**Background**

We run parcel and storage depots and repair our own machines. Their belt-driven transfer axes start, stop and reverse all day, and a stopped axis holds up a whole line. We need a permanent magnet servo motor for new axes and for replacements, 5,000 a year.

**Goals**

- Torque of 8 N m held at standstill, 32 N m at peak, and up to 6,000 rpm in short runs.
- Even running at creep speed.
- A belt pull of 1,200 N at peak torque and 300 N at rated torque, acting sideways 20 mm ahead of the mounting face.
- Shaft position read within 10 arcminutes, and absolute over 4,096 turns. Turns made with the power off must count too, for two years without mains.
- Cables and any energy store replaced by a site fitter with hand tools, with the motor in place.
- A making cost of at most 400 euros.

**Constraints**

- Mounting face: 115 mm square, pilot 95 j6 and 3 mm high, four 9 mm holes on a 130 mm circle. The M8 screws go in from behind, along the motor.
- Shaft end: 19 k6 by 40 mm, plain, with an M6 centre thread.
- At most 340 mm long with the shaft, 130 mm wide, 160 mm high and 10.5 kg.
- Existing drives on 400 to 480 V mains. They accept resolvers and digital encoders.
- Existing cables: power 13 ±0.4 mm and signal 10 ±0.4 mm across, both leaving toward the shaft end.
- Dust and water jets to IP65, and air up to 40 °C. The machines have no fan or coolant to spare.
- No holding brake is needed.

# The design

**What the belt asks of the shaft**

Two load cases govern: 8 N m held at standstill, which is a heat problem, and 32 N m with 1,200 N of belt pull, which is a strength problem. A small motor with a 4:1 gear would need 24,000 rpm to give 6,000 at the belt, and it adds play and a wearing part. The rotor therefore sits directly on the output shaft.

**Torque inside 340 mm**

Ferrite magnets are cheap, but they have about a third of neodymium's remanence. The 110 mm core would grow to about 330 mm, and with the 40 mm shaft end that breaks the length limit. I use neodymium.

The stator is 100 mm across with a 57 mm bore and 24 slots. Each phase has four coils of 18 turns, which gives 54 V between phases at 1,000 rpm. Coils of 23 turns would need less current, but they would make 414 V at 6,000 rpm, more than 400 V mains can feed. The wire is 1.12 mm thick, so 18 turns fill a slot as 23 turns of 1.0 mm would. At 14.3 A amplitude (10.1 A rms) the torque is 3 × 31.2 V × 10.1 A / 105 rad/s = 9.0 N m, which leaves some margin for hot magnets. The copper then loses 3 × 10.1² × 0.44 ohm = 135 W cold, and about 190 W at 130 °C.

Core sheets are stamped from 0.5 mm M400-50A. Thinner sheet would lose less at 6,000 rpm, but that speed is only for short runs and the cost aim decides for 0.5 mm. The rotor iron carries steady flux, so plain 1 mm DC01 serves. PPSU liners and wedges insulate the slots, and moulded PPS sleeves keep the coil ends off the housing.

**Magnets that stay on and cog less**

Twenty-four slots against eight poles cog every 15 degrees. The magnets lie in five rings, each turned 3 degrees from the last, which spreads them evenly over that step. Two pins through the rotor sheets set the angles.

At 6,000 rpm a ring of eight 8 g magnets pulls its band with 0.064 kg × 0.0262 m × 628² / 2π = 105 N. The glass bandage is 0.3 mm thick and 22 mm wide per ring, so it sees 16 MPa. It brings the rotor to 56 mm and leaves a 0.5 mm gap. Turned aluminium plates close the ends for balancing, and turned rings trap the bandage's edges.

**A tube between two castings**

A single cast pot saves a joint, but 164 mm of depth at 0.6 degrees of draft leaves 1.7 mm a side to cut out of the bore. An extruded 6063 tube has no draft, and it brings the screw channels and the corner grooves for the M8 key at no extra cost. That suits the cost aim. The flange, rear housing, cover and box lid change in section along their depth, so they are die-cast in A380 and machined only at seats, joints and holes.

The housing is shrunk over the stator with 0.18 mm of interference, of which 0.05 mm is left at 130 °C. Taking the wall at its thinnest, 5.2 mm, and the core as rigid, that still presses with about 70,000 × 0.0005 × 5.2 / 50 = 3.6 MPa. Peak torque needs 640 N at the rim, or 0.2 MPa at a friction of 0.1. The key only clocks the stator.

Four M5 tie screws, 176 mm long, clamp the three bodies. The 9 mm flange is too thin for an M5 thread in the casting, so steel inserts take the screws.

**Bearings and shaft**

The bearing centres lie 20 and 200 mm behind the mounting face. The belt's 1,200 N puts 1,200 × 220 / 180 = 1,467 N on the front bearing. A 6205, rated at about 14 kN, lasts some 870 million turns at that load, which only comes in bursts. It floats under a wave washer. The rear 6203 is located, so that heat does not shift the resolver beside it.

The C45 shaft is turned and ground. At the 19 mm shoulder, 24 N m of bending gives 36 MPa and 32 N m of torque gives 24 MPa, together 54 MPa before the shoulder's notch effect.

**Position with the power off**

An optical encoder reads finer, but it costs more and its light source ages faster in a hot motor. A resolver is iron and copper, and its 8 arcminutes leave 2 for mounting and reading. A board behind it counts turns from a 3.6 V, 0.9 Ah cell. At 30 µA that lasts 30,000 hours, or 3.4 years at rest.

**A box that opens on the machine**

The terminal box is part of the rear housing, so it adds no joint of its own to the body. Power leads rise ahead of the bearing wall and signal wires behind it. The cores of both cables end in plugs on a moulded carrier, apart from the power cable's earth core, which shares a lug with that cable's screen. The cores are long enough for the lid to lie beside the box while they are connected.

At the outlet, 3 mm O-rings seal the cables, squeezed by 23%, or 17% on the thinnest jacket. A moulded nylon jaw and plate grip the cables outside the seals. O-rings at the three round joints, a gasket under the lid and a lip seal on the shaft close the rest.

**Putting it together**

1. Wind and impregnate the stator, then lower the housing over it at 180 °C.
2. Press the finished rotor into the rear housing and guide it into the stator, passing the stator's plugs up through the box window.
3. Fit the flange and tighten the tie screws to 5 N m.
4. Hold the rotor on a pole with direct current, turn the resolver to zero and clamp it.
5. Fit the board, cell and terminals, then connect the cables and close lid and cover.

For a new cell, four screws release the cover and two M4 screws jack it off. Two screws and a plug then free the cell, and the board stays on its other two screws.

**Check against the brief**

- 8 N m at standstill: 9.0 N m by calculation with cool magnets, but only about 8.2 N m with magnets 80 K hotter, which lose some 0.11% a kelvin. At 12 W/m²K, the 0.13 m² of surface sheds some 110 W at 110 °C in air of 40 °C. Whether the machine's flange takes the other 80 W is to be tested with 14.3 A in one phase, the hottest standstill; if not, the core must lengthen.
- 32 N m: missed. It needs 51 A with cool magnets and 56 A with hot ones, before the core saturates, and the power plugs are rated for only 45 A at peak, which gives at most 28 and 26 N m. Saturation adds to the current. How much has to be measured, and plugs and contacts rated for it are needed before release, with a larger carrier and box if they are bigger; the model doesn't have them yet. Whether the existing drives can give the current is to be tested too.
- 6,000 rpm: should be reached at light load, to be tested. The winding makes 6 × 54 = 324 V at that speed. Mains of 400 V can run 10% low, at 360 V, which leaves 36 V for the losses in drive and winding, so the speed must be tested there.
- Creep speed: to be tested.
- Belt pull: met. A notch factor of 3 turns the shaft's 54 MPa into 162, under the 250 or so that C45 bears in reversed bending, and 1,467 N is under the front bearing's static 7.8 kN. The 300 N case asks a quarter.
- 10 arcminutes: the resolver has 8; the error with mounting is to be tested.
- 4,096 turns, two years: 3.4 years by calculation; hot storage is to be tested. The counting circuit isn't in the model yet; with four pole pairs it must count quarter turns. Whether the drives read count and resolver together is to be asked of the buyer.
- Service: met for cables and cell. Bearings and shaft seal need the motor off the machine, and a burnt stator is replaced with its housing.
- Mounting face, shaft end, cable sizes and exit: met, with a 115 mm face, 95 j6 × 3 mm pilot, four 9 mm holes on 130 mm, 19 k6 × 40 mm end with M6, and 13 and 10 mm cables leaving forward. On its way in from behind, an M8 head passes the rear housing's lugs with 1 mm to spare.
- Size: met, 305 × 115 × 145 mm over the screw heads, of 340 × 130 × 160 mm.
- Mass: met by estimate, 8.8 of 10.5 kg, to be weighed.
- IP65: to be tested.
- Cost: not costed; 400 euros stays open until parts and work are quoted. The extruded housing, 0.5 mm core sheet, plain rotor steel and resolver serve it.

design.py (build123d, millimetres) builds the pieces and their assembly, and ends with product, the parts list, where each made piece names the folder of its shop programs. Its other words: bodies: what moves as one, the first standing still; joins: how the copies of a body hold; joints: a tree, each at 0 in the pose drawn; cables: drawn only; order: each copy with the way it comes from, and how far; show: about six seconds of the product at work; in_place: wound, tied or threaded where it sits; yearly: how many are made in a year; spec: the ratings, loads, sizes and flows of such a product; drives: what moves each axis. Part 1 of 3:

FILE: design.py
"""Permanent magnet servo motor: 115 mm flange, 8 N m, 6000 rpm, multiturn resolver, no brake, IP65."""
import functools
import math

from build123d import *


# Stations run along the shaft from the flange face, plus toward the shaft end. Sections are (radius, height) points.

# ---- fits and allowances
STOCK = 0.5  # on the cast faces that are machined
DRAFT, SHELL_DRAFT, RIB_DRAFT = 1.5, 0.6, 3
LEAD_IN = 0.5
SLIP, BEARING_GRIP, PRESS, SHRINK = 0.04, 0.01, 0.06, 0.18  # play and interferences, on the diameter
SPIGOT_PLAY, BEARING_FLOAT, PLUG_GRIP, SEAL_GRIP = 0.08, 0.03, 0.02, 0.2
PITCH = {3: 0.5, 4: 0.7, 5: 0.8, 6: 1, 12: 1}
CLEARANCE = {3: 3.4, 4: 4.5, 5: 5.5}
QUADRANTS = ((1, 1), (-1, 1), (-1, -1), (1, -1))
BEYOND = 80  # a radius outside every turned piece

# ---- front flange: pilot 95 j6 to ISO 286, four ISO 273 holes for M8 on 130
FLANGE, FLANGE_T, FLANGE_CORNER = 115, 9, 13
AXIS_HEIGHT = FLANGE / 2
PILOT_D, PILOT_H = 95, 3
BOLT_CIRCLE, BOLT_HOLE = 130, 9
RECESS_D, RECESS_FLOOR = 85, -7
HUB_D, HUB_FACE = 48, -2
RIBS, RIB_W, RIB_H, RIB_EDGE_R = 8, 3, 4.5, 0.8
SEAL_BORE, SEAL_D, SEAL_W = 25, 40, 7  # DIN 3760
THROAT_D, FRONT_BOSS_D, WEB_BACK = 36, 60, -10.5

# ---- bearings (bore, outside, width, inner ring's outside) and circlips (seat, groove, thickness, groove width, depth of ring)
FRONT_BEARING, FRONT_BEARING_AT = (25, 52, 15, 33.6), -27.5  # 6205, floating
REAR_BEARING, REAR_BEARING_AT = (17, 40, 12, 24.4), -206  # 6203, located
TRACK_DEPTH, BALL_PLAY = 0.7, 0.02
FRONT_CLIP, REAR_CLIP = (25, 23.9, 1.2, 1.3, 3), (17, 16.2, 1, 1.1, 2.3)  # DIN 471
BORE_CLIP = (40, 42.5, 1.75, 1.85, 3.9)  # DIN 472
FRONT_CLIP_AT = FRONT_BEARING_AT + FRONT_BEARING[2]
WAVE_BORE, WAVE_D, WAVE_T, WAVES, WAVE_PRELOAD = 43, 51, 0.5, 4, 0.2  # squeezed by 1.5, of which 0.2 is drawn

# ---- main housing and its two joints
HOUSING, HOUSING_L, FLAT = 114, 164, 74
GROOVE_R, EDGE_R = 10, 2.5
HOUSING_END = -FLANGE_T - HOUSING_L
RAW_BORE, FRONT_BORE, CHANNEL_D = 97, 98.8, 6.5  # as extruded; as milled, ahead of the stator's shoulder
SPIGOT_D, SPIGOT_L, SPIGOT_BORE, REGISTER_L = 106, 5.5, 100.5, 6
REAR_SPIGOT_D, REGISTER_LEAD = 108, 30  # degrees of the lead-in
CORD, GLAND_W, GLAND_DEPTH, GLAND_AT = 1.5, 2, 1.15, 1.6  # O-ring and its groove
TIE_X, TIE_Y = 51, 31
TIE_HEAD_D, TIE_HEAD_H, TIE_HEAD_R, TIE_KEY, TIE_KEY_DEPTH = 9, 3.2, 1.6, 3, 2
TIE_L, TIE_SHANK, TIE_THREAD_L, TIE_HOLE_DEPTH = 176, 4.5, 14, 8  # M5 rolled on the wire
# The flange is too thin for an M5 thread in the casting. A steel insert pulls out at 18 kN; a screw carries 5 kN at 5 N m, and 8 kN when hot.
INSERT_D, INSERT_L, INSERT_PILOT, INSERT_SUNK = 8, 7, 7.2, 0.2
TIES = [(sx * TIE_X, sy * TIE_Y) for sx, sy in QUADRANTS]
CHANNELS = TIES + [(y, x) for x, y in TIES]  # four take the tie screws, four keep the walls even
DOWEL, DOWEL_D, DOWEL_L, DOWEL_OUT, DOWEL_HOLE = (23.5, -52), 3, 8, 3, 3.2  # tight in the housing; clocks each end shield
WASHER_SEAT, WASHER_SEAT_DEPTH = 18, 1.5  # on the flange's back
POCKET_ROW = [(53.8, 16), (52.8, 21.5), (34.5, 44.5), (23.5, 52), (16, 53.8)]  # cored under the housing, to keep the flange's wall even
FLANGE_POCKETS = [(sx * x, sy * y) for x, y in POCKET_ROW for sx, sy in QUADRANTS]
FLANGE_CORES = [*[(spot, 3.8, 6.5) for spot in FLANGE_POCKETS if spot != DOWEL], (DOWEL, 2.6, 4),
                *[(spot, CHANNEL_D, 6.5) for spot in CHANNELS]]  # place, diameter, depth
LABEL_L, LABEL_H, LABEL_T, LABEL_AT = 77, 43, 0.5, -52.5

# ---- stator: 24 slots, 8 poles, 4 coils of 18 turns a phase in star; 54 V at 1000 rpm and 0.87 ohm between phases
STATOR_D, STATOR_BORE, STACK_L, STACK_FRONT = 100, 57, 110, -36
STACK_REAR = STACK_FRONT - STACK_L
STACK_MID = STACK_FRONT - STACK_L / 2
STATOR_SHEET_T = 0.5
SLOTS, TOOTH_W, SLOT_MOUTH, SLOT_LIP, SLOT_TOP, SLOT_BOTTOM, SLOT_R = 24, 4, 2.2, 29.3, 30.3, 43.3, 1
SLOT_PITCH = 360 / SLOTS
# The shrink fit loses 0.0011 a kelvin: 0.09 is left at 100 C and 0.05 at 130 C. It alone carries the torque; the key only clocks the stator as it goes in.
KEY_W, KEY_R, KEYWAY_W, KEYWAY_R = 4, 51.2, 4.3, 51.8
SLEEVE_D, SLEEVE_WALL, SLEEVE_L = 98.5, 1.2, 22
LINER_T, LINER_OUT = 0.5, 2.5
WEDGE_T, WEDGE_BASE, WEDGE_LAP = 0.5, 29.65, 3  # a channel that lies on the tooth tips, with its legs inside the liner
WEDGE_END = SLOT_TOP + WEDGE_LAP
COILS, COIL_SPAN, BUNDLE_W, BUNDLE_R, WIRE_D = 4, 3 * SLOT_PITCH, 3.4, 1.2, 1.2
# U, V and W follow each other clockwise, seen from the shaft end, and turn the shaft that way (IEC 60034-8).
# each phase: its first slot's angle, the tier of its coil ends (radii, heights over the core), and how its wires rise to that tier
PHASES = {
    "W": (52.5, (43.4, 47.6, 3.1, 9.9), [(45.5, 3.5), (45.5, 9.5)]),
    "V": (82.5, (43.4, 47.6, 10.5, 19.5), [(42.8, 10.9), (45.5, 10.9), (45.5, 15.5), (39, 15.5)]),
    "U": (112.5, (35, 43, 16, 20.5), [(42.8, 14.5), (41.5, 18.5), (36, 18.5)]),
}
TAPE_T, TAPE_FROM = 0.15, 4  # degrees from a coil's own slots
SPLICE_D, SPLICE_L, SPLICE_ANGLE = 4, 12, 10  # star point
PTC_D, PTC_L, PTC_ANGLE = 2.5, 7, 95  # degrees on from each phase's first slot: in its second coil, half under the tape

# ---- rotor
ROTOR_BORE, ROTOR_D, ROTOR_SHEET_T = 32, 49.4, 1
NOSE_W, NOSE_H, ROTOR_HOLE, ROTOR_HOLE_R, ROTOR_PIN_D, ROTOR_PIN_L = 3.6, 0.8, 4.1, 20, 4, 100
POLES, MAGNET_ROWS, MAGNET_T, MAGNET_ARC, SKEW_STEP, GLUE = 8, 5, 3, 36, 3, 0.03
# Two pins clock the five packs of sheets. Each pack hangs on them by another pair of holes, and the front two are turned over, which gives the skew.
PACK_TURN = 360 / POLES + SKEW_STEP
ROTOR_HOLES = [angle + half for angle in (0, PACK_TURN, 2 * PACK_TURN, PACK_TURN + 90) for half in (0, 180)]
ROW_L, MAGNET_END_GAP = STACK_L / MAGNET_ROWS, 0.25  # the gap takes up the scatter of the stack
MAGNET_R = ROTOR_D / 2 + MAGNET_T
BANDAGE_T = 0.3
PLATE_BORE, PLATE_T, PLATE_WEB, RIM_R, RIM_BORE, RIM_AT = 30, 6, 3.5, 26.7, 48, 2  # balance plates
RING_L, RING_LIP, RING_BORE = 4.8, 1, 51

# ---- shaft: DIN 748 end 19 k6 x 40 with a DIN 332 M6 centre hole
END_D, END_L, CENTRE_THREAD, CENTRE_DEPTH, CENTRE_MOUTH = 19, 40, 6, 21, 9.6
SEAL_TRACK_END = -9.5  # the hardened track is slimmer than the bearing seat, so that the bearing does not score it
NECK_D, NECK_AT, REAR_CENTRE = 22, -153, 3
STUB_D, STUB_AT, NUT_THREAD, RELIEF_D, RELIEF_W, SHAFT_REAR = 12.7, -208.5, 12, 10.4, 2, -238

# ---- resolver, size 21
RESOLVER_D, RESOLVER_BORE, RESOLVER_L, RESOLVER_AT = 52.4, 33, 22, -232
RESOLVER_ROTOR_D, RESOLVER_ROTOR_L, SPACER_D, SPACER_T = 32.2, 20, 18, 2.5
NUT_AT = STUB_AT - SPACER_T - RESOLVER_ROTOR_L
# The clamp ring is a spring, with a tab midway between each two screws: 270 N/mm. A nip of 0.5 +-0.3 gives 55 to 215 N, and 680 MPa at most.
CLAMP_RING_D, CLAMP_RING_BORE, CLAMP_RING_T, CLAMP_RING_NIP, RING_TAB_W, RING_TAB_R = 76, 54, 0.8, 0.5, 10, 23.5
RING_SCREW_R, RING_SCREW_ANGLES = 32, (90, 210, 330)

# ---- rear housing, with heights from its joint face, and cover
LUG_T, SHELL_D, REAR_L = 5.5, 109, 86
RAILS_W, RAILS_H, RAIL_R = 75, 100, 5  # the four screw ribs
SHELL_BORE, BULKHEAD, BULKHEAD_T, REAR_BOSS_D, REAR_BOSS_FACE, SHOULDER_D = 103, -33.5, 3.5, 48, -19, 35
GUSSETS, GUSSET_H = 6, 10
COVER_T, SEAM_H, SEAM_STEP = 3.5, 1, 0.4  # the shell steps in just ahead of the cover
COVER_SPIGOT_D, COVER_SPIGOT_BORE = 104, 97
COVER_AT = HOUSING_END - REAR_L
COVER_SCREWS = [(sx * (RAILS_W / 2 - RAIL_R), sy * (RAILS_H / 2 - RAIL_R)) for sx, sy in QUADRANTS]
JACK_HOLES, JACK_THREAD = COVER_SCREWS[::2], 4  # with the M3 screws out, two M4 screws in these holes push the cover off its O-ring
RAIL_ROOTS, RAIL_PIN = [(sx * 33, sy * 45.5) for sx, sy in QUADRANTS], (3.2, 10)  # each screw rib is cored at its root
TAP_DEPTH = {3: 9, 4: 11}  # drilled depth of the blind threads

# ---- feedback board, seen from the cover
BOARD_D, BOARD_T, BOARD_TOP, BOARD_AT, BOARD_HOLE = 98, 1.6, 36, -241, 3.2
SADDLE_X, SADDLE_Y, POST_D = 42.5, 14, 7
POSTS = [(SADDLE_X, SADDLE_Y), (SADDLE_X, -SADDLE_Y), (-33, -30), (-33, 30)]
WIRE_SLOT_W, WIRE_SLOT_Y = 9, -20  # open to the rim, so that the resolver's leads are laid in
PIN_PITCH, HEADER_FRONT, HEADER_BACK, HEADER_H, HEADER_WALL, HEADER_FLOOR, PLUG_OUT = 2, 2.15, 1.5, 6, 0.5, 1.5, 2  # Molex Micro-Latch, top entry
HEADERS = {"Signal": (10, -14, 22, 0), "Resolver": (6, -16, -36, 0), "Battery": (2, -2, 0, 90)}  # poles, x, y, turn
CELL_D, CELL_L, CELL_X, CELL_PLAY, LEAD_NOTCH = 14.5, 25, 17.5, 0.15, (6, 8)  # half AA
SADDLE_W, SADDLE_WALL = 18, 1.6
PAD_D, PAD_T, PAD_GAP = 12, 4, 2.5  # foam, squeezed by a third, keeps the cell from rattling

# ---- terminal box: x along the shaft from its middle, z up from its joint face
BOX_AT, BOX_TOP, BOX_L, BOX_W, BOX_CORNER = -217, 64.5, 83, 51, 3
BOX_BLEND = 1.5
BOX_RIM_H, BOX_OVERHANG = 6, 1.5
POCKET_L, POCKET_W, POCKET_CUT, POCKET_FLOOR = 76, 44, 9.5, 50.5
WINDOWS = [(22, 20, 37), (-27.5, 9, 26)]  # middle, length, width: power leads, signal wires
LID_SCREWS = [(sx * 37.5, sy * 21.5) for sx, sy in QUADRANTS]
GASKET_T, GASKET_GAP, GASKET_CUT, LAND = 1.5, 1.2, 12, 11.5  # the lid stands on four corner lands, which set the squeeze and, milled bare like the box's face, earth it
LID_H, LID_FOOT, LID_WALL, LID_EDGE_R = 22, 2.5, 2, 3
HOOD = [(-37.5, 14), (-28, 23.5), (32, 23.5), (35, 18), (43, 18), (48, 23.5)]  # half of the plan, with the screw reliefs
HOOD_ROOM = [(-35.5, 13.2), (-27.2, 21.5), (30.5, 21.5), (33.5, 16), (38, 16)]
OUTLET_W, OUTLET_H, OUTLET_R, OUTLET_BACK, OUTLET_FACE = 55, 27, 4, 47, 53.5
OUTLET_POCKET, OUTLET_POCKET_L = [(-15, 11.5, 1), (-15, 8.4, 1), (-5.5, 8.4, 1), (-1.4, 3.8, 1), (2.5, 9, 1), (2.5, 11.5, 1)], 14
OUTLET_CORES = [(17, 8, 5), (-18, 7, 5), (18.5, -6.5, 5), (-18.5, -6.5, 5), (-1.3, -6, 12)]
OUTLET_Z = LID_H - OUTLET_H / 2
SEAL_PLATE_T, CLAMP_T, CLAMP_SCREW = 2.5, 3, 23
JAW_W, JAW_FOOT, SEAM = 31, 2, 0.2
JAW_BITE, GRIP_RIB, GRIP_CREST = 1.8, 0.5, 1.2  # from rib to rib; jaw and plate share it, so that the cable stays in the middle of its O-ring
SEAT_SHIFT = JAW_BITE / 2 - GRIP_RIB
WING_W, WING_H, WING_T, WING_Y, RAMP_ANGLE = 3, 4.5, 1.8, 5, 30  # as the clamp plate is screwed home, the ramps of the jaw's wings force it down
GATE_ROOM = 0.8  # the plate's pockets run on past the wings, to clear the stub of the jaw's gate
HORN_L, HORN_TOP, HORN_PLAY = 2.2, 11.5, 0.3  # the plate's ramps run on along two horns, which catch the open jaw and end in windows of the seal plate
DIMPLE_D, DIMPLE_DEPTH, DIMPLE_X, DIMPLE_Y = 5.5, 0.2, 22.5, 8.5
CABLES = {"Power": (13, 10, 8.5, 33.5), "Feedback": (10, 7, -9.5, 31)}  # jacket, filler, place across the box, length
# The jackets run on past the edge of their holes. Their O-rings are squeezed by 23%, and by 15% on a jacket that is 0.5 thin.
CABLE_START, CABLE_PLAY, CABLE_CORD, CABLE_GLAND, CABLE_GLAND_L = 35, 0.6, 3, 4.6, 3.9
POWER_CORES = {"W": (2.4, 20), "V": (2.4, -50), "U": (2.4, -120), "PE": (2.4, 90), "T1": (1.2, 185), "T2": (1.2, 150)}  # diameter, angle
POWER_LAY, SIGNAL_LAY, SIGNAL_CORES, SIGNAL_D = 3.2, 2.4, 10, 1

# ---- terminal carrier
CARRIER_X, CARRIER_W, CARRIER_T, CARRIER_Z, SOCKET_FLOOR = (-33, 21.5), 42, 2.5, -3, 3.5
CARRIER_SCREWS, CARRIER_RESTS = ([(x, side * 16.5) for side in (-1, 1)] for x in (-8.5, 5.5))
STRIP_X, EARTH, BOSS_D = -28, (-17, 7), 9
BOX_CORES = [(LID_SCREWS, 2.5, 9), ([EARTH], 3.2, 10)]
CONTACTS = {"W": 13.62, "V": 6, "U": -1.62, "T1": -11.5, "T2": -16.5}
CABLE_TAB_X, STATOR_TAB_X, BRIDGE_Z = 3, 14.5, 1  # each contact has two tabs, for the cable's plug and the stator's
BLADE_W, BLADE_T, BLADE_L, BLADE_HOLE, BLADE_HOLE_AT = 6.3, 0.8, 8, 1.65, 4  # DIN 46244 tab 6.3 x 0.8, with the hole that the plug locks in
PLUGS = {"Power": (6, 9, 22), "Thermistor": (-14, 9, 9.6), "Feedback": (0, 6, 23)}  # y, length, width
TAB_ROWS = ((CABLE_TAB_X, 180), (STATOR_TAB_X, 0))  # x and turn of the plugs, which stand back to back
SOCKETS = {"Power": TAB_ROWS, "Thermistor": TAB_ROWS, "Feedback": ((STRIP_X, 180),)}
SHROUD_H, SHROUD_WALL, PLUG_PLAY, PLUG_H, PLUG_KEY, ENTRY_Z = 6, 1.4, 0.2, 12, 1.5, 9
STRIP_W, STRIP_H, STRIP_PIN, STRIP_UP, STRIP_DOWN, STRIP_SLOT = 2, 1.5, 0.5, 4, 2, 1.1  # it stands on a ledge, which takes the plug's push
LUG_D, LUG_SHEET, LUG_REACH, LUG_H, BARREL_D, LUG_TURN = 8, 0.8, 8, 6, 4.4, 90
LOCK_WASHER = (4.3, 9, 0.5)  # DIN 137


def lean(height, angle=DRAFT):
    """How far a drafted wall moves over that height."""
    return height * math.tan(math.radians(angle))


def polar(radius, angle):
    return radius * math.cos(math.radians(angle)), radius * math.sin(math.radians(angle))


def both_sides(half):
    """A closed outline from its half on the plus side of y."""
    return [(x, -y, *r) for x, y, *r in half] + half[::-1]


def outline(points, plane=Plane.XY):
    """A sketch through (x, y) or (x, y, corner radius) points."""
    corners = [p[:2] for p in points]
    if sum(a[0] * b[1] - a[1] * b[0] for a, b in zip(corners, corners[1:] + corners[:1])) < 0:
        corners.reverse()
    with BuildSketch(plane) as sketch:
        Polygon(*corners, align=None)
        for x, y, radius in (p for p in points if len(p) == 3):
            fillet(sketch.vertices().sort_by_distance((x, y, 0))[0], radius)
    return sketch.sketch


def section(points):
    return outline(points, Plane.XZ)


def outside_cut(profile, free_end):
    """What the lathe takes away outside a profile that starts at the work's free end."""
    return section([*profile, (profile[-1][0], free_end), (profile[0][0], free_end)])


def inside_cut(profile):
    return section([*profile, (0, profile[-1][1]), (0, profile[0][1])])


def groove_cut(d0, d1, z0, z1):
    return section([(d0 / 2, z0), (d1 / 2, z0), (d1 / 2, z1), (d0 / 2, z1)])


def spigot(d, face, way):
    """A spigot that stands on a joint face, from its tip outward."""
    r, tip = (d - SPIGOT_PLAY) / 2, face + way * SPIGOT_L
    return [(r - LEAD_IN, tip), (r, tip - way * LEAD_IN), (r, face), (BEYOND, face)]


def gland(d, face, way):
    """The O-ring groove of such a spigot: diameters and heights."""
    return d - 2 * GLAND_DEPTH, d, face + way * GLAND_AT, face + way * (GLAND_AT + GLAND_W)


def register(d, face, way, floor_d):
    """The bore that takes a spigot, with a lead-in for the O-ring."""
    floor = face + way * REGISTER_L
    return [(d / 2 + LEAD_IN, face), (d / 2, face + way * LEAD_IN / lean(1, REGISTER_LEAD)), (d / 2, floor), (floor_d / 2, floor)]


def seat(d, mouth, floor):
    """A bore with a chamfered mouth."""
    return [(d / 2 + LEAD_IN, mouth), (d / 2, mouth + math.copysign(LEAD_IN, floor - mouth)), (d / 2, floor)]


def journal(d, start, end, chamfer=LEAD_IN):
    """A shaft step with a chamfered start."""
    return [(d / 2 - chamfer, start), (d / 2, start + math.copysign(chamfer, end - start)), (d / 2, end)]


FROM_FLOOR = (Align.CENTER, Align.CENTER, Align.MIN)
FROM_TOP = (Align.CENTER, Align.CENTER, Align.MAX)


def core_pin(d, depth, angle=RIB_DRAFT):
    """The room that a tapered pin of the die leaves, from its root along z."""
    return Solid.make_cone(d / 2, d / 2 - lean(depth, angle), depth)


# ---- turned profiles
PILOT_PROFILE = [(RECESS_D / 2 - 1, PILOT_H), *journal(PILOT_D, PILOT_H, 0), (BEYOND, 0)]
SEAL_SEAT = [*seat(SEAL_D, HUB_FACE, HUB_FACE - SEAL_W), (THROAT_D / 2 - 1, HUB_FACE - SEAL_W)]
FRONT_SEAT = [*seat(FRONT_BEARING[1] + BEARING_FLOAT, FRONT_BEARING_AT, WEB_BACK), (THROAT_D / 2, WEB_BACK), (THROAT_D / 2, RECESS_FLOOR)]
RESOLVER_FLOOR = RESOLVER_AT + RESOLVER_L - HOUSING_END
RESOLVER_RIM = RESOLVER_AT + CLAMP_RING_NIP - HOUSING_END
BORE_CLIP_AT = REAR_BEARING_AT - HOUSING_END
REAR_SHOULDER = BORE_CLIP_AT + REAR_BEARING[2]
POST_TOP = BOARD_AT - HOUSING_END
BOX_MID = BOX_AT - HOUSING_END
FACED_R = RING_SCREW_R + POST_D / 2 + 1
REAR_SEATS = [(FACED_R, RESOLVER_RIM - 1), (FACED_R, RESOLVER_RIM),
              *seat(RESOLVER_D + SLIP, RESOLVER_RIM, RESOLVER_FLOOR), *seat(REAR_BEARING[1], RESOLVER_FLOOR, REAR_SHOULDER),
              (SHOULDER_D / 2, REAR_SHOULDER), (SHOULDER_D / 2, REAR_BOSS_FACE + 1)]
BORE_GROOVE = (BORE_CLIP[1], BORE_CLIP[0] - 1, BORE_CLIP_AT, BORE_CLIP_AT - BORE_CLIP[3])
SHAFT_FRONT_HALF = [*journal(END_D + BEARING_GRIP, END_L, 0, 1), *journal(SEAL_BORE - SLIP, 0, SEAL_TRACK_END, 0.8),
                    *journal(FRONT_BEARING[0] + BEARING_GRIP, SEAL_TRACK_END, FRONT_BEARING_AT, 0.3)[1:],
                    *journal(PLATE_BORE + PRESS, FRONT_BEARING_AT, STACK_FRONT, 0.3), *journal(ROTOR_BORE + PRESS, STACK_FRONT, STACK_MID, 0.3)]
SHAFT_REAR_HALF = [*journal(NUT_THREAD, SHAFT_REAR, NUT_AT + RELIEF_W, 0.7), *journal(STUB_D - SLIP / 2, NUT_AT + RELIEF_W, STUB_AT, 0.35)[1:],
                   *journal(REAR_BEARING[0] + BEARING_GRIP, STUB_AT, REAR_BEARING_AT + REAR_BEARING[2], 0.3),
                   *journal(NECK_D, REAR_BEARING_AT + REAR_BEARING[2], NECK_AT, 0.3), *journal(PLATE_BORE + PRESS, NECK_AT, STACK_REAR),
                   *journal(ROTOR_BORE + PRESS, STACK_REAR, STACK_MID, 0.3)]
FRONT_GROOVE = (FRONT_CLIP[1], FRONT_CLIP[0] + 1, FRONT_CLIP_AT, FRONT_CLIP_AT + FRONT_CLIP[3])
REAR_GROOVE = (REAR_CLIP[1], REAR_CLIP[0] + 1, REAR_BEARING_AT, REAR_BEARING_AT - REAR_CLIP[3])
THREAD_RELIEF = (RELIEF_D, NUT_THREAD + 1, NUT_AT, NUT_AT + RELIEF_W)
PLATE_OUTSIDE = [*journal(2 * RIM_R, PLATE_T, RIM_AT), (MAGNET_R, LEAD_IN), (MAGNET_R, 0)]
PLATE_INSIDE = [(RIM_BORE / 2, PLATE_T), (RIM_BORE / 2, PLATE_WEB), (PLATE_BORE / 2, PLATE_WEB), (PLATE_BORE / 2, LEAD_IN), (PLATE_BORE / 2 + LEAD_IN, 0)]
RING_D = 2 * (MAGNET_R + BANDAGE_T)
RING_SEAT_R = RIM_R + BANDAGE_T - PRESS / 2
RING_INSIDE = [(RING_SEAT_R + 0.3, 0), (RING_SEAT_R, 0.6), (RING_SEAT_R, RING_L - RING_LIP), (RING_BORE / 2, RING_L - RING_LIP), (RING_BORE / 2, RING_L)]
SPACER_BORE = STUB_D + 0.1


# ================================================================ housing
def grooved_square(across, flat, plane=Plane.XY):
    """The housing's outline: four flats, and four corner grooves that let a key reach the mounting screws."""
    a, f = across / 2, flat / 2
    quarter = [(a, f, EDGE_R), (f, f, GROOVE_R), (f, a, EDGE_R)]
    return outline([(c * x - s * y, s * x + c * y, r) for c, s in ((1, 0), (0, 1), (-1, 0), (0, -1)) for x, y, r in quarter], plane)


@functools.cache
def flange_casting():
    back, tip = -FLANGE_T - STOCK, -FLANGE_T - SPIGOT_L
    seal_r, bearing_r, throat_r = SEAL_D / 2 - STOCK, FRONT_BEARING[1] / 2 - STOCK, THROAT_D / 2 - STOCK
    pilot_r, spigot_r, room_r = PILOT_D / 2 + STOCK, SPIGOT_D / 2 + STOCK, SPIGOT_BORE / 2
    seal_floor = HUB_FACE - SEAL_W + STOCK
    with BuildPart() as casting:
        with BuildSketch(Plane.XY.offset(back)):
            RectangleRounded(FLANGE, FLANGE, FLANGE_CORNER)
        extrude(amount=FLANGE_T + 2 * STOCK, taper=DRAFT)
        Cylinder(room_r + 1, 4 * FLANGE_T, mode=Mode.SUBTRACT)
        # seal hub, recess and pilot in front; spigot, coring groove and bearing boss behind
        revolve(section([(throat_r, seal_floor), (seal_r - 0.2, seal_floor), (seal_r + 0.2, HUB_FACE), (HUB_D / 2, HUB_FACE), (HUB_D / 2 + 0.5, RECESS_FLOOR, 1),
                         (RECESS_D / 2 - 1, RECESS_FLOOR, 1.5), (RECESS_D / 2, PILOT_H + STOCK), (pilot_r - 0.1, PILOT_H + STOCK), (pilot_r + 0.1, STOCK),
                         (spigot_r + 0.1, STOCK), (spigot_r + 0.1, back), (spigot_r - 0.1, tip), (room_r, tip), (room_r - 0.6, -4, 1), (room_r - 3.5, -4, 1),
                         (room_r - 4, WEB_BACK, 1), (FRONT_BOSS_D / 2 + 0.7, WEB_BACK, 2), (FRONT_BOSS_D / 2, FRONT_BEARING_AT), (bearing_r + 0.25, FRONT_BEARING_AT),
                         (bearing_r - 0.35, WEB_BACK - STOCK), (throat_r, WEB_BACK - STOCK)]), Axis.Z)
        with BuildPart() as ribs:
            with BuildSketch(Plane.XY.offset(RECESS_FLOOR)):
                with PolarLocations((HUB_D + RECESS_D) / 4, RIBS):
                    Rectangle((RECESS_D - HUB_D) / 2 + 3, RIB_W)
            extrude(amount=RIB_H, taper=2 * RIB_DRAFT)
            fillet(ribs.edges().group_by(Axis.Z)[-1].group_by(SortBy.LENGTH)[-1], RIB_EDGE_R)
        with Locations((0, 0, back)), PolarLocations(BOLT_CIRCLE / 2, 4, 45):  # mounting holes, cored and later drilled, and seats for M8 washers
            Cone(BOLT_HOLE / 2 - 0.7, BOLT_HOLE / 2 - 0.15, FLANGE_T + 2 * STOCK, align=FROM_FLOOR, mode=Mode.SUBTRACT)
            Cone(WASHER_SEAT / 2, WASHER_SEAT / 2 - 0.2, WASHER_SEAT_DEPTH + STOCK, align=FROM_FLOOR, mode=Mode.SUBTRACT)
        for spot, pin, depth in FLANGE_CORES:
            add(core_pin(pin, depth).moved(Pos(*spot, back)), mode=Mode.SUBTRACT)
    return casting.part


def make_flange():
    with BuildPart() as flange:
        add(flange_casting())
        revolve(outside_cut(PILOT_PROFILE, PILOT_H + 1), Axis.Z, mode=Mode.SUBTRACT)
        revolve(outside_cut(spigot(SPIGOT_D, -FLANGE_T, -1), FRONT_BEARING_AT), Axis.Z, mode=Mode.SUBTRACT)
        revolve(groove_cut(*gland(SPIGOT_D, -FLANGE_T, -1)), Axis.Z, mode=Mode.SUBTRACT)
        revolve(inside_cut(SEAL_SEAT), Axis.Z, mode=Mode.SUBTRACT)
        revolve(inside_cut(FRONT_SEAT), Axis.Z, mode=Mode.SUBTRACT)
        with PolarLocations(BOLT_CIRCLE / 2, 4, 45):
            Hole(BOLT_HOLE / 2)
        with Locations(*[(x, y, -FLANGE_T) for x, y in TIES]):
            Cylinder(INSERT_PILOT / 2, TIE_HOLE_DEPTH, align=FROM_FLOOR, mode=Mode.SUBTRACT)
        with Locations((*DOWEL, -FLANGE_T)):
            Cylinder(DOWEL_HOLE / 2, DOWEL_OUT + 1, align=FROM_FLOOR, mode=Mode.SUBTRACT)
    return flange.part


def stator_key(width, reach):
    """The outline of the key or its way, under the stator."""
    half, root = width / 2, 1 - RAW_BORE / 2
    return outline([(-half, root), (-half, -reach, 0.5), (half, -reach, 0.5), (half, root)])


def housing_profile():
    """The section as extruded."""
    with BuildSketch() as profile:
        add(grooved_square(HOUSING, FLAT))
        Circle(RAW_BORE / 2, mode=Mode.SUBTRACT)
        add(stator_key(KEYWAY_W, KEYWAY_R), mode=Mode.SUBTRACT)
        with Locations(*CHANNELS):
            Circle(CHANNEL_D / 2, mode=Mode.SUBTRACT)
    return profile.sketch


def make_housing():
    mouth, shoulder = REGISTER_L - HOUSING_L, STACK_FRONT + FLANGE_T
    stator_seat = [*register(STATOR_D, mouth, 1, STATOR_D)[:2], (STATOR_D / 2, shoulder), (FRONT_BORE / 2, shoulder)]
    with BuildPart() as housing:
        extrude(housing_profile(), -HOUSING_L)
        revolve(inside_cut([*register(REAR_SPIGOT_D, -HOUSING_L, 1, STATOR_D)[:-1], *stator_seat, *register(SPIGOT_D, 0, -1, FRONT_BORE)[::-1]]), Axis.Z, mode=Mode.SUBTRACT)
        with Locations((*DOWEL, 0), (*DOWEL, -HOUSING_L)):
            Cylinder(DOWEL_D / 2, 2 * (DOWEL_L - DOWEL_OUT + 1), mode=Mode.SUBTRACT)
    return housing.part


def box_plane(height):
    """The terminal box's plan in the rear housing, at a height over the axis."""
    return Plane((0, height, BOX_MID), x_dir=(0, 0, 1), z_dir=(0, 1, 0))


def octagon(length, width, cut):
    x, y = length / 2, width / 2
    return both_sides([(-x, y - cut, 2), (cut - x, y, 2), (x - cut, y, 2), (x, y - cut, 2)])


POCKET, GASKET = octagon(POCKET_L, POCKET_W, POCKET_CUT), octagon(BOX_L, BOX_W, GASKET_CUT)


def box_core_pins():
    """Cored leads for the lid's screws and the earth screw."""
    top = box_plane(BOX_TOP + STOCK).location
    return [core_pin(pin, depth, 1).moved(top * Pos(x, y) * Rot(X=180)) for spots, pin, depth in BOX_CORES for x, y in spots]


@functools.cache
def pedestal():
    """The terminal box's base, with its pocket and bosses."""
    x, front, rear = BOX_L / 2, (BOX_W + lean(BOX_L, SHELL_DRAFT)) / 2, (BOX_W - lean(BOX_L, SHELL_DRAFT)) / 2
    foot = RAILS_H / 2 - 4
    with BuildPart() as base:
        extrude(outline(both_sides([(-x, rear, BOX_CORNER), (x, front, BOX_CORNER)]), box_plane(foot)), BOX_TOP + STOCK - foot)
        with BuildSketch(box_plane(foot)):
            with Locations((-x, 0)):
                Rectangle(2 * BOX_OVERHANG, 2 * BOX_W)
        extrude(amount=BOX_TOP - BOX_RIM_H - foot, mode=Mode.SUBTRACT)
        extrude(outline(POCKET, box_plane(BOX_TOP + STOCK)), POCKET_FLOOR - BOX_TOP - STOCK, taper=RIB_DRAFT, mode=Mode.SUBTRACT)
        for spots, d, top in ((CARRIER_SCREWS + CARRIER_RESTS, POST_D, BOX_TOP + CARRIER_Z), ([EARTH], BOSS_D, BOX_TOP + STOCK)):
            root = d + 2 * lean(top - POCKET_FLOOR, RIB_DRAFT)
            with BuildSketch(box_plane(POCKET_FLOOR)):
                for bx, by in spots:
                    if (bx, by) == EARTH:
                        with Locations(EARTH):
                            Circle(root / 2)
                    else:  # joined to the side wall
                        with Locations((bx, by + math.copysign(2.2, by))):
                            SlotCenterToCenter(4.4, root, 90)
            extrude(amount=top - POCKET_FLOOR, taper=RIB_DRAFT)
    return base.part


def pedestal_blends():
    """The fillets between the box's sides and the screw ribs."""
    ends = []
    for z in (-LUG_T, BOX_MID - BOX_L / 2 + BOX_OVERHANG + BOX_CORNER):
        x, y = (BOX_W + 2 * lean(z - BOX_MID, SHELL_DRAFT / 2)) / 2, RAILS_H / 2 + lean(z + LUG_T, SHELL_DRAFT)
        reach = BOX_BLEND + 0.1
        ends.append(outline([(x - 1, y - 1), (x + reach, y - 1), (x + reach, y), (x, y, BOX_BLEND), (x, y + reach), (x - 1, y + reach)], Plane.XY.offset(z)))
    with BuildPart() as blends:
        loft(ends)
        mirror(about=Plane.YZ)
    return blends.solids()


def shell(end, inset=0):
    """The rear housing's barrel and screw ribs, from the lugs to that height."""
    length = -end - LUG_T
    with BuildPart() as body:
        with Locations((0, 0, end)):
            Cone(SHELL_D / 2 - inset - lean(length, SHELL_DRAFT), SHELL_D / 2 - inset, length, align=FROM_FLOOR)
        with BuildSketch(Plane((0, 0, -LUG_T), x_dir=(1, 0, 0), z_dir=(0, 0, -1))):
            RectangleRounded(RAILS_W - 2 * inset, RAILS_H - 2 * inset, RAIL_R - inset)
        extrude(amount=length, taper=SHELL_DRAFT)
    return body.part


def box_windows():
    with BuildPart() as windows:
        with BuildSketch(box_plane(SHELL_D / 2 + 1)):
            for middle, length, width in WINDOWS:
                with Locations((middle, 0)):
                    RectangleRounded(length, width, 3)
        extrude(amount=-12, taper=RIB_DRAFT)
    return windows.part


def tied_boss(d, reach):
    """The plan of a boss that runs along x into a wall."""
    with BuildSketch() as plan:
        Circle(d / 2)
        Rectangle(d, d, align=(Align.MIN, Align.CENTER), mode=Mode.SUBTRACT)
        Rectangle(reach, d, align=(Align.MIN, Align.CENTER))
    return plan.sketch


def rear_rooms():
    end, wall_back = -REAR_L - STOCK, BULKHEAD - BULKHEAD_T
    shoulder_r, bearing_r, resolver_r = SHOULDER_D / 2 - STOCK, REAR_BEARING[1] / 2 - STOCK, RESOLVER_D / 2 - STOCK
    return inside_cut([(SHELL_BORE / 2, SPIGOT_L), (SHELL_BORE / 2 - lean(SPIGOT_L - BULKHEAD, SHELL_DRAFT), BULKHEAD, 0.8), (REAR_BOSS_D / 2 + 0.7, BULKHEAD, 1.5),
                       (REAR_BOSS_D / 2, REAR_BOSS_FACE), (shoulder_r, REAR_BOSS_FACE), (shoulder_r, REAR_SHOULDER - STOCK), (bearing_r - 0.35, REAR_SHOULDER - STOCK),
                       (bearing_r + 0.25, RESOLVER_FLOOR - STOCK), (resolver_r - 0.35, RESOLVER_FLOOR - STOCK), (resolver_r + 0.25, RESOLVER_RIM - STOCK),
                       (resolver_r + 4, RESOLVER_RIM - STOCK), (resolver_r + 4.7, wall_back, 1.5), (SHELL_BORE / 2 - lean(wall_back - end, SHELL_DRAFT), wall_back, 0.8), (SHELL_BORE / 2, end)])


@functools.cache
def rear_housing_casting():
    end, wall_back, spigot_r = -REAR_L - STOCK, BULKHEAD - BULKHEAD_T, REAR_SPIGOT_D / 2 + STOCK
    with BuildPart() as casting:
        extrude(grooved_square(FLANGE, RAILS_W + 0.5, Plane.XY.offset(-LUG_T)), LUG_T + STOCK, taper=DRAFT)
        with Locations((0, 0, STOCK)):
            Cone(spigot_r, spigot_r - 0.2, SPIGOT_L - STOCK, align=FROM_FLOOR)
        add([shell(end, SEAM_STEP), shell(SEAM_H - REAR_L)])
        add([pedestal(), *pedestal_blends()])
        revolve(rear_rooms(), Axis.Z, mode=Mode.SUBTRACT)
        add(box_windows(), mode=Mode.SUBTRACT)
        add(box_core_pins(), mode=Mode.SUBTRACT)
        with Locations(*[Location((x, y, STOCK), (180, 0, 0)) for x, y in RAIL_ROOTS]):
            add(core_pin(*RAIL_PIN, DRAFT), mode=Mode.SUBTRACT)
        with BuildSketch(Plane.XY.offset(BULKHEAD)):
            with PolarLocations((REAR_BOSS_D + SHELL_BORE) / 4, GUSSETS):
                Rectangle((SHELL_BORE - REAR_BOSS_D) / 2 + 2, RIB_W)
        extrude(amount=GUSSET_H, taper=RIB_DRAFT)
        behind = Plane((0, 0, wall_back), x_dir=(-1, 0, 0), z_dir=(0, 0, -1))
        with BuildSketch(behind):  # bosses for the resolver's clamp ring
            with Locations(*[Location(polar(RING_SCREW_R, a), a + 180) for a in RING_SCREW_ANGLES]):
                add(tied_boss(POST_D + 2 * lean(wall_back - RESOLVER_RIM), 4.5))
        extrude(amount=wall_back - RESOLVER_RIM + STOCK, taper=DRAFT)
        with BuildSketch(behind):  # posts for the board, joined to the shell
            with Locations(*[Location((x, y), math.degrees(math.atan2(y, x))) for x, y in POSTS]):
                add(tied_boss(POST_D + 2 * lean(wall_back - POST_TOP), 8))
        extrude(amount=wall_back - POST_TOP, taper=DRAFT)
    return casting.part


# tapped holes from the rear (x, y, height of the mouth, thread) and from the top (box x, box y, mouth, thread)
REAR_TAPS = [*[(x, y, -REAR_L, 3) for x, y in COVER_SCREWS], *[(*polar(RING_SCREW_R, a), RESOLVER_RIM, 3) for a in RING_SCREW_ANGLES],
             *[(-x, y, POST_TOP, 3) for x, y in POSTS]]
BOX_TAPS = [*[(x, y, 0, 3) for x, y in LID_SCREWS], *[(x, y, CARRIER_Z, 3) for x, y in CARRIER_SCREWS], (*EARTH, 0, 4)]
COVER_REGISTER = register(COVER_SPIGOT_D, -REAR_L, 1, SHELL_BORE - 1)


def make_rear_housing():
    with BuildPart() as rear:
        add(rear_housing_casting())
        revolve(outside_cut(spigot(REAR_SPIGOT_D, 0, 1), SPIGOT_L + 1), Axis.Z, mode=Mode.SUBTRACT)
        revolve(groove_cut(*gland(REAR_SPIGOT_D, 0, 1)), Axis.Z, mode=Mode.SUBTRACT)
        split(bisect_by=Plane.XY.offset(-REAR_L), keep=Keep.TOP)
        split(bisect_by=box_plane(BOX_TOP), keep=Keep.BOTTOM)
        revolve(inside_cut(COVER_REGISTER), Axis.Z, mode=Mode.SUBTRACT)
        revolve(inside_cut(REAR_SEATS), Axis.Z, mode=Mode.SUBTRACT)
        revolve(groove_cut(*BORE_GROOVE), Axis.Z, mode=Mode.SUBTRACT)
        with Locations(*TIES):
            Cylinder(CLEARANCE[5] / 2, LUG_T, align=FROM_TOP, mode=Mode.SUBTRACT)
        with Locations(DOWEL):
            Cylinder(DOWEL_HOLE / 2, DOWEL_OUT + 1, align=FROM_TOP, mode=Mode.SUBTRACT)
        for plane, taps in ((Plane.XY, REAR_TAPS), (box_plane(BOX_TOP), BOX_TAPS)):
            for x, y, mouth, thread in taps:
                with Locations(plane.location * Pos(x, y, mouth)):
                    Cylinder(thread / 2, TAP_DEPTH[thread], align=FROM_TOP if taps is BOX_TAPS else FROM_FLOOR, mode=Mode.SUBTRACT)
    return rear.part


@functools.cache
def cover_casting():
    shrink = 2 * lean(REAR_L - LUG_T, SHELL_DRAFT)
    spigot_r, room_r = COVER_SPIGOT_D / 2 + STOCK, COVER_SPIGOT_BORE / 2
    joint = Plane((0, 0, STOCK), x_dir=(1, 0, 0), z_dir=(0, 0, -1))
    with BuildPart() as casting:
        with BuildSketch(joint):
            Circle((SHELL_D - shrink) / 2)
        extrude(amount=COVER_T + STOCK, taper=RIB_DRAFT)
        with BuildSketch(joint):
            RectangleRounded(RAILS_W - shrink, RAILS_H - shrink, RAIL_R - shrink / 2)
        extrude(amount=COVER_T + STOCK, taper=RIB_DRAFT)
        with Locations((0, 0, STOCK)):
            Cone(spigot_r + 0.1, spigot_r - 0.1, SPIGOT_L - STOCK, align=FROM_FLOOR)
        revolve(section([(0, SPIGOT_L), (room_r, SPIGOT_L), (room_r - 0.4, -1, 1), (0, -1)]), Axis.Z, mode=Mode.SUBTRACT)
    return casting.part


def make_cover():
    with BuildPart() as cover:
        add(cover_casting())
        revolve(outside_cut(spigot(COVER_SPIGOT_D, 0, 1), SPIGOT_L + 1), Axis.Z, mode=Mode.SUBTRACT)
        revolve(groove_cut(*gland(COVER_SPIGOT_D, 0, 1)), Axis.Z, mode=Mode.SUBTRACT)
        with Locations(*COVER_SCREWS):
            Hole(CLEARANCE[3] / 2)
        with Locations(*JACK_HOLES):
            Hole(JACK_THREAD / 2)
    return cover.part

def make_tie_screw():
    with BuildPart() as screw:
        revolve(section([(0, -TIE_L), *journal(5, -TIE_L, TIE_THREAD_L - TIE_L, 0.6), (TIE_SHANK / 2, TIE_THREAD_L - TIE_L), (TIE_SHANK / 2, 0, 0.3),
                         (TIE_HEAD_D / 2, 0), (TIE_HEAD_D / 2, TIE_HEAD_H, TIE_HEAD_R), (0, TIE_HEAD_H)]), Axis.Z)
        with BuildSketch(Plane.XY.offset(TIE_HEAD_H)):
            RegularPolygon(TIE_KEY / 2, 6, major_radius=False)
        extrude(amount=-TIE_KEY_DEPTH, mode=Mode.SUBTRACT)
    return screw.part


def make_tie_insert():
    with BuildPart() as insert:
        Cylinder(INSERT_D / 2, INSERT_L, align=FROM_TOP)
        chamfer(insert.edges().sort_by(Axis.Z)[0], LEAD_IN)
        CounterSinkHole(5 / 2, 5 / 2 + LEAD_IN, INSERT_L, 90)
    return insert.part


LABEL = both_sides([(-LABEL_L / 2, LABEL_H / 2, 1), (LABEL_L / 2, LABEL_H / 2, 1)])


def make_rating_plate():
    with BuildPart() as plate:
        extrude(outline(LABEL), LABEL_T)
    return plate.part


# ================================================================ stator
def slot_half_width(radius, inset=0):
    half = math.radians(SLOT_PITCH / 2)
    return radius * math.tan(half) - (TOOTH_W / 2 + inset) / math.cos(half)


def slot_room(top, inset):
    """The slot's outline from a radius outward, drawn in by inset."""
    return [(top, slot_half_width(top, inset)), (SLOT_BOTTOM - inset, slot_half_width(SLOT_BOTTOM - inset, inset), SLOT_R - inset)]


SLOT = both_sides([(STATOR_BORE / 2 - 1, SLOT_MOUTH / 2), (SLOT_LIP, SLOT_MOUTH / 2), *slot_room(SLOT_TOP, 0)])


def make_stator_sheet():
    with BuildPart() as sheet:
        with BuildSketch():
            Circle((STATOR_D + SHRINK) / 2)
            add(stator_key(KEY_W, KEY_R))
            Circle(STATOR_BORE / 2, mode=Mode.SUBTRACT)
            slot = outline(SLOT)
            with PolarLocations(0, SLOTS, SLOT_PITCH / 2):
                add(slot, mode=Mode.SUBTRACT)
        extrude(amount=STATOR_SHEET_T)
    return sheet.part


LINER_L = STACK_L + 2 * LINER_OUT


def make_slot_liner():
    with BuildPart() as liner:
        extrude(outline(both_sides(slot_room(SLOT_TOP, 0))), LINER_L / 2, both=True)
        extrude(outline(both_sides(slot_room(SLOT_TOP - 1, LINER_T))), LINER_L / 2, both=True, mode=Mode.SUBTRACT)
    return liner.part


def wedge_side(inset):
    """One side of the wedge's channel, drawn in by inset, from its floor to the tip of its leg."""
    return [(radius, slot_half_width(radius, LINER_T + inset)) for radius in (WEDGE_BASE + inset, WEDGE_END)]


def make_slot_wedge():
    with BuildPart() as wedge:
        extrude(outline(both_sides(wedge_side(0) + wedge_side(WEDGE_T)[::-1])), LINER_L / 2, both=True)
    return wedge.part


def coil_end(phase, grow=0):
    """The section of a phase's coil ends, at their height over the core."""
    r0, r1, h0, h1 = (size + way * grow for size, way in zip(PHASES[phase][1], (-1, 1, -1, 1)))
    return section([(r, h, BUNDLE_R + grow) for r, h in ((r0, h0), (r1, h0), (r1, h1), (r0, h1))])


TIER_R = {phase: (tier[0] + tier[1]) / 2 for phase, (_, tier, _) in PHASES.items()}
TIER_TOP = {phase: tier[3] for phase, (_, tier, _) in PHASES.items()}


def bead_place(phase):
    """Where a thermistor lies in its phase's rear coil end, from the middle of the stack."""
    return Rot(Z=PHASES[phase][0] + PTC_ANGLE) * Pos(TIER_R[phase], 0, PTC_D / 2 - STACK_L / 2 - TIER_TOP[phase])


def make_winding(phase):
    """The four coils of a phase, wound from one wire; each bundle of 18 turns is drawn as one body"""
    first, (r0, _, h0, h1), rise = PHASES[phase]
    core, foot = STACK_L / 2, LINER_OUT + 0.2
    riser = [(35, 9.5), (WEDGE_END + 0.2, 7), (WEDGE_END + 0.2, foot), (42.8, foot), (42.8, 3.5), *rise]
    overrun = 3  # degrees by which a coil end passes its slots
    with BuildPart() as coil:
        for angle in (0, COIL_SPAN):
            extrude(Rot(Z=angle) * outline(both_sides(wedge_side(WEDGE_T) + slot_room(WEDGE_END, LINER_T))), core + foot + 0.3)
            extrude(Rot(Z=angle) * section([(r, core + h) for r, h in riser]), BUNDLE_W / 2, both=True)
        revolve(Rot(Z=-overrun) * Pos(Z=core) * coil_end(phase), Axis.Z, COIL_SPAN + 2 * overrun)
        mirror(about=Plane.XY)
    with BuildPart() as winding:
        with PolarLocations(0, COILS, first):
            add(coil.part)
        for k in range(COILS - 1):  # the wire runs on from coil to coil at the rear
            with BuildSketch(Plane.XZ.rotated((0, 0, first + COIL_SPAN + overrun - 1 + k * 360 / COILS))):
                with Locations((r0 + 1, -core - (h0 + h1) / 2)):
                    Circle(WIRE_D / 2)
            revolve(axis=Axis.Z, revolution_arc=360 / COILS - COIL_SPAN - 2 * overrun + 2)
        with Locations(bead_place(phase)):  # the turns part round the thermistor
            Box(PTC_D, PTC_L, PTC_D, mode=Mode.SUBTRACT)
    return winding.part


def make_coil_tape(phase):
    """Binds a coil end, and insulates it wherever another phase crosses; about the middle of its arc."""
    arc = COIL_SPAN - 2 * TAPE_FROM
    with BuildPart() as tape:
        revolve(Rot(Z=-arc / 2) * coil_end(phase, TAPE_T), Axis.Z, arc)
        revolve(coil_end(phase), Axis.Z, mode=Mode.SUBTRACT)
    return tape.part


def make_stator_sleeve():
    """Stands on each end of the stack, and insulates the coil ends from the housing."""
    outer, inner, slope = SLEEVE_D / 2, SLEEVE_D / 2 - SLEEVE_WALL, lean(SLEEVE_L, SHELL_DRAFT)
    with BuildPart() as sleeve:
        revolve(section([(inner, 0), (outer, 0), (outer - slope, SLEEVE_L, LEAD_IN), (inner - slope, SLEEVE_L)]), Axis.Z)
    return sleeve.part


def make_star_splice():
    with BuildPart() as splice:
        Cylinder(SPLICE_D / 2, SPLICE_L)
        chamfer(splice.edges().filter_by(GeomType.CIRCLE), 0.3)
    return splice.part


def make_thermistor():
    with BuildPart() as ptc:
        Box(PTC_D, PTC_L, PTC_D)
        fillet(ptc.edges(), 0.8)
    return ptc.part


# ================================================================ rotor
def make_shaft():
    with BuildPart() as shaft:
        revolve(section([(0, END_L), *SHAFT_FRONT_HALF[:-1], *SHAFT_REAR_HALF[-2::-1], (0, SHAFT_REAR)]), Axis.Z)
        for groove in (FRONT_GROOVE, REAR_GROOVE, THREAD_RELIEF):
            revolve(groove_cut(*groove), Axis.Z, mode=Mode.SUBTRACT)
        with Locations((0, 0, END_L)):
            CounterSinkHole(CENTRE_THREAD / 2, CENTRE_MOUTH / 2, CENTRE_DEPTH, 60)
        with Locations((0, 0, SHAFT_REAR)):  # for the tailstock and the grinder
            Cone(lean(REAR_CENTRE, 30), 0, REAR_CENTRE, align=FROM_FLOOR, mode=Mode.SUBTRACT)
    return shaft.part


def make_rotor_sheet():
    with BuildPart() as sheet:
        with BuildSketch():
            Circle(ROTOR_D / 2)
            with PolarLocations(ROTOR_D / 2, POLES, 180 / POLES):  # noses that place the magnets
                Rectangle(2 * NOSE_H, NOSE_W)
            Circle(ROTOR_BORE / 2, mode=Mode.SUBTRACT)
            with Locations(*[polar(ROTOR_HOLE_R, angle) for angle in ROTOR_HOLES]):
                Circle(ROTOR_HOLE / 2, mode=Mode.SUBTRACT)
        extrude(amount=ROTOR_SHEET_T)
    return sheet.part


def make_magnet():
    with BuildPart() as magnet:
        revolve(Rot(Z=-MAGNET_ARC / 2) * groove_cut(ROTOR_D + 2 * GLUE, 2 * MAGNET_R, MAGNET_END_GAP, ROW_L - MAGNET_END_GAP), Axis.Z, MAGNET_ARC)
    return magnet.part


def make_bandage():
    core = STACK_L / 2
    half = [(MAGNET_R, core + LEAD_IN), (RIM_R, core + RIM_AT), (RIM_R, core + PLATE_T - 1)]
    inside = [(r, -z) for r, z in half[::-1]] + half
    with BuildPart() as bandage:
        revolve(section(inside + [(r + BANDAGE_T, z) for r, z in inside[::-1]]), Axis.Z)
    return bandage.part


def make_balance_plate():
    with BuildPart() as plate:
        revolve(section(PLATE_OUTSIDE + PLATE_INSIDE[::-1]), Axis.Z)
    return plate.part


def make_bandage_ring():
    with BuildPart() as ring:
        revolve(section([*RING_INSIDE, (RING_D / 2, RING_L), (RING_D / 2, 0)]), Axis.Z)
    return ring.part


# ================================================================ feedback
def make_resolver_stator():
    with BuildPart() as stator:
        Cylinder(RESOLVER_D / 2, RESOLVER_L, align=FROM_FLOOR)
        chamfer(stator.edges().filter_by(GeomType.CIRCLE), LEAD_IN)
        Hole(RESOLVER_BORE / 2)
        revolve(groove_cut(RESOLVER_BORE - 1, RESOLVER_D - 8, 10, 12), Axis.Z, mode=Mode.SUBTRACT)  # between transformer and windings
    return stator.part


def make_resolver_rotor():
    with BuildPart() as rotor:
        Cylinder(RESOLVER_ROTOR_D / 2, RESOLVER_ROTOR_L, align=FROM_FLOOR)
        Hole(STUB_D / 2)
        chamfer(rotor.edges().filter_by(GeomType.CIRCLE), 0.3)
        revolve(groove_cut(SPACER_D, RESOLVER_ROTOR_D + 1, 9, 11), Axis.Z, mode=Mode.SUBTRACT)
    return rotor.part


def make_spacer():
    with BuildPart() as spacer:
        Cylinder(SPACER_D / 2, SPACER_T, align=FROM_TOP)
        CounterSinkHole(SPACER_BORE / 2, SPACER_BORE / 2 + LEAD_IN, SPACER_T, 90)
    return spacer.part


def clamp_ring_window():
    """The ring's opening, with the three tabs that bear on the resolver."""
    with BuildSketch() as window:
        Circle(CLAMP_RING_BORE / 2)
        with PolarLocations(RING_TAB_R, len(RING_SCREW_ANGLES), RING_SCREW_ANGLES[0] + 180):
            Rectangle(RING_TAB_W, RING_TAB_W, align=(Align.MIN, Align.CENTER), mode=Mode.SUBTRACT)
        fillet(window.vertices(), 1)
    return window.sketch


def make_clamp_ring():
    """Drawn flat, with its tabs in the resolver by the nip."""
    with BuildPart() as ring:
        Cylinder(CLAMP_RING_D / 2, CLAMP_RING_T, align=FROM_FLOOR)
        extrude(clamp_ring_window(), CLAMP_RING_T, mode=Mode.SUBTRACT)
        with Locations(*[polar(RING_SCREW_R, a) for a in RING_SCREW_ANGLES]):
            Hole(CLEARANCE[3] / 2)
    return ring.part


def make_board():
    with BuildPart() as board:
        with BuildSketch():
            Circle(BOARD_D / 2)
            with Locations((0, BOARD_TOP)):
                Rectangle(BOARD_D, BOARD_D, align=(Align.CENTER, Align.MIN), mode=Mode.SUBTRACT)
            with Locations((0, WIRE_SLOT_Y - BOARD_D / 2)):
                SlotCenterToCenter(BOARD_D, WIRE_SLOT_W, 90, mode=Mode.SUBTRACT)
            with Locations(*POSTS):
                Circle(BOARD_HOLE / 2, mode=Mode.SUBTRACT)
        extrude(amount=BOARD_T)
    return board.part


HEADER_W, HEADER_MID = HEADER_FRONT + HEADER_BACK, (HEADER_BACK - HEADER_FRONT) / 2


def make_header(poles):
    """About the middle of its row of pins, with the mouth up."""
    length = (poles + 1) * PIN_PITCH
    with BuildPart() as header:
        with Locations((0, HEADER_MID)):
            Box(length, HEADER_W, HEADER_H, align=FROM_FLOOR)
        with Locations((0, HEADER_MID, HEADER_FLOOR)):
            Box(length - 2 * HEADER_WALL, HEADER_W - 2 * HEADER_WALL, HEADER_H, align=FROM_FLOOR, mode=Mode.SUBTRACT)
            Box(1.2, HEADER_W, HEADER_H, align=(Align.CENTER, Align.MIN, Align.MIN), mode=Mode.SUBTRACT)  # keyway
    return header.part


def make_board_plug(poles):
    length, depth = (poles + 1) * PIN_PITCH, HEADER_H - HEADER_FLOOR
    with BuildPart() as plug:
        with Locations((0, HEADER_MID, HEADER_FLOOR)):
            Box(length - 2 * HEADER_WALL + PLUG_GRIP, HEADER_W - 2 * HEADER_WALL + PLUG_GRIP, depth, align=FROM_FLOOR)
            Box(1, HEADER_W / 2, depth, align=(Align.CENTER, Align.MIN, Align.MIN))  # key
        with Locations((0, HEADER_MID, HEADER_H)):
            Box(length, HEADER_W, PLUG_OUT, align=FROM_FLOOR)
    return plug.part


def make_battery():
    with BuildPart() as cell:
        Cylinder(CELL_D / 2, CELL_L, align=FROM_FLOOR)
        fillet(cell.edges().filter_by(GeomType.CIRCLE), 0.8)
    return cell.part


def make_foam_pad():
    with BuildPart() as pad:
        Cylinder(PAD_D / 2, PAD_T, align=FROM_FLOOR)
    return pad.part


def saddle_hood(grow=0):
    """The room for the cell and its pad, grown all round, with draft toward the board."""
    r, top = CELL_D / 2, CELL_D + CELL_PLAY + grow
    half, x0, x1 = r + CELL_PLAY + grow, CELL_X - SADDLE_X - grow, CELL_X + CELL_L + PAD_GAP - SADDLE_X + grow
    arch = [(-half - lean(r), 0), (-half + lean(top - r), top, half - 1), (half - lean(top - r), top, half - 1), (half + lean(r), 0)]
    with BuildPart() as hood:
        extrude(outline(arch, Plane.YZ), 2 * CELL_L, both=True)
        extrude(section([(x0 - lean(top), 0), (x1 + lean(top), 0), (x1, top), (x0, top)]), CELL_D, both=True, mode=Mode.INTERSECT)
    return hood.part


def saddle_notch():
    """The way out for the cell's leads."""
    half, top = LEAD_NOTCH[0] / 2, LEAD_NOTCH[1]
    with BuildPart() as notch:
        extrude(outline([(-half, 0), (lean(top) - half, top, 1), (half - lean(top), top, 1), (half, 0)], Plane.YZ.offset(CELL_X - SADDLE_X)), -2 * SADDLE_WALL)
    return notch.part


def make_saddle():
    """About the middle between its two screws; the cell lies along x."""
    ear = SADDLE_Y + POST_D / 2
    with BuildPart() as saddle:
        add(saddle_hood(SADDLE_WALL))
        extrude(outline(both_sides([(POST_D / 2 - SADDLE_W, CELL_D / 2 + 4, 1), (-POST_D / 2, ear, 3), (POST_D / 2, ear, 3.4)])), SADDLE_WALL)
        add(saddle_hood(), mode=Mode.SUBTRACT)
        add(saddle_notch(), mode=Mode.SUBTRACT)
        with Locations((0, SADDLE_Y), (0, -SADDLE_Y)):
            Hole(CLEARANCE[3] / 2)
    return saddle.part


# ================================================================ terminal box
def outlet_plane(x):
    return Plane((x, 0, OUTLET_Z), x_dir=(0, 1, 0), z_dir=(1, 0, 0))


def cable_cores():
    """The two cored holes that lead the cables into the lid, and the pockets that keep the walls round them even."""
    start = HOOD_ROOM[-1][0] - 1.5
    with BuildPart() as cores:
        for d, _, across, _ in CABLES.values():
            with Locations(outlet_plane(start).location * Pos(across, 0)):
                Cone(d / 2 - 0.7, d / 2 - 0.1, OUTLET_FACE + STOCK - start, align=FROM_FLOOR)
        extrude(outline(OUTLET_POCKET, outlet_plane(OUTLET_FACE + STOCK)), -OUTLET_POCKET_L, taper=DRAFT)
        for x, y, depth in OUTLET_CORES:
            add(core_pin(3.2, depth, DRAFT).moved(outlet_plane(OUTLET_FACE + STOCK).location * Pos(x, y) * Rot(X=180)))
    return cores.part
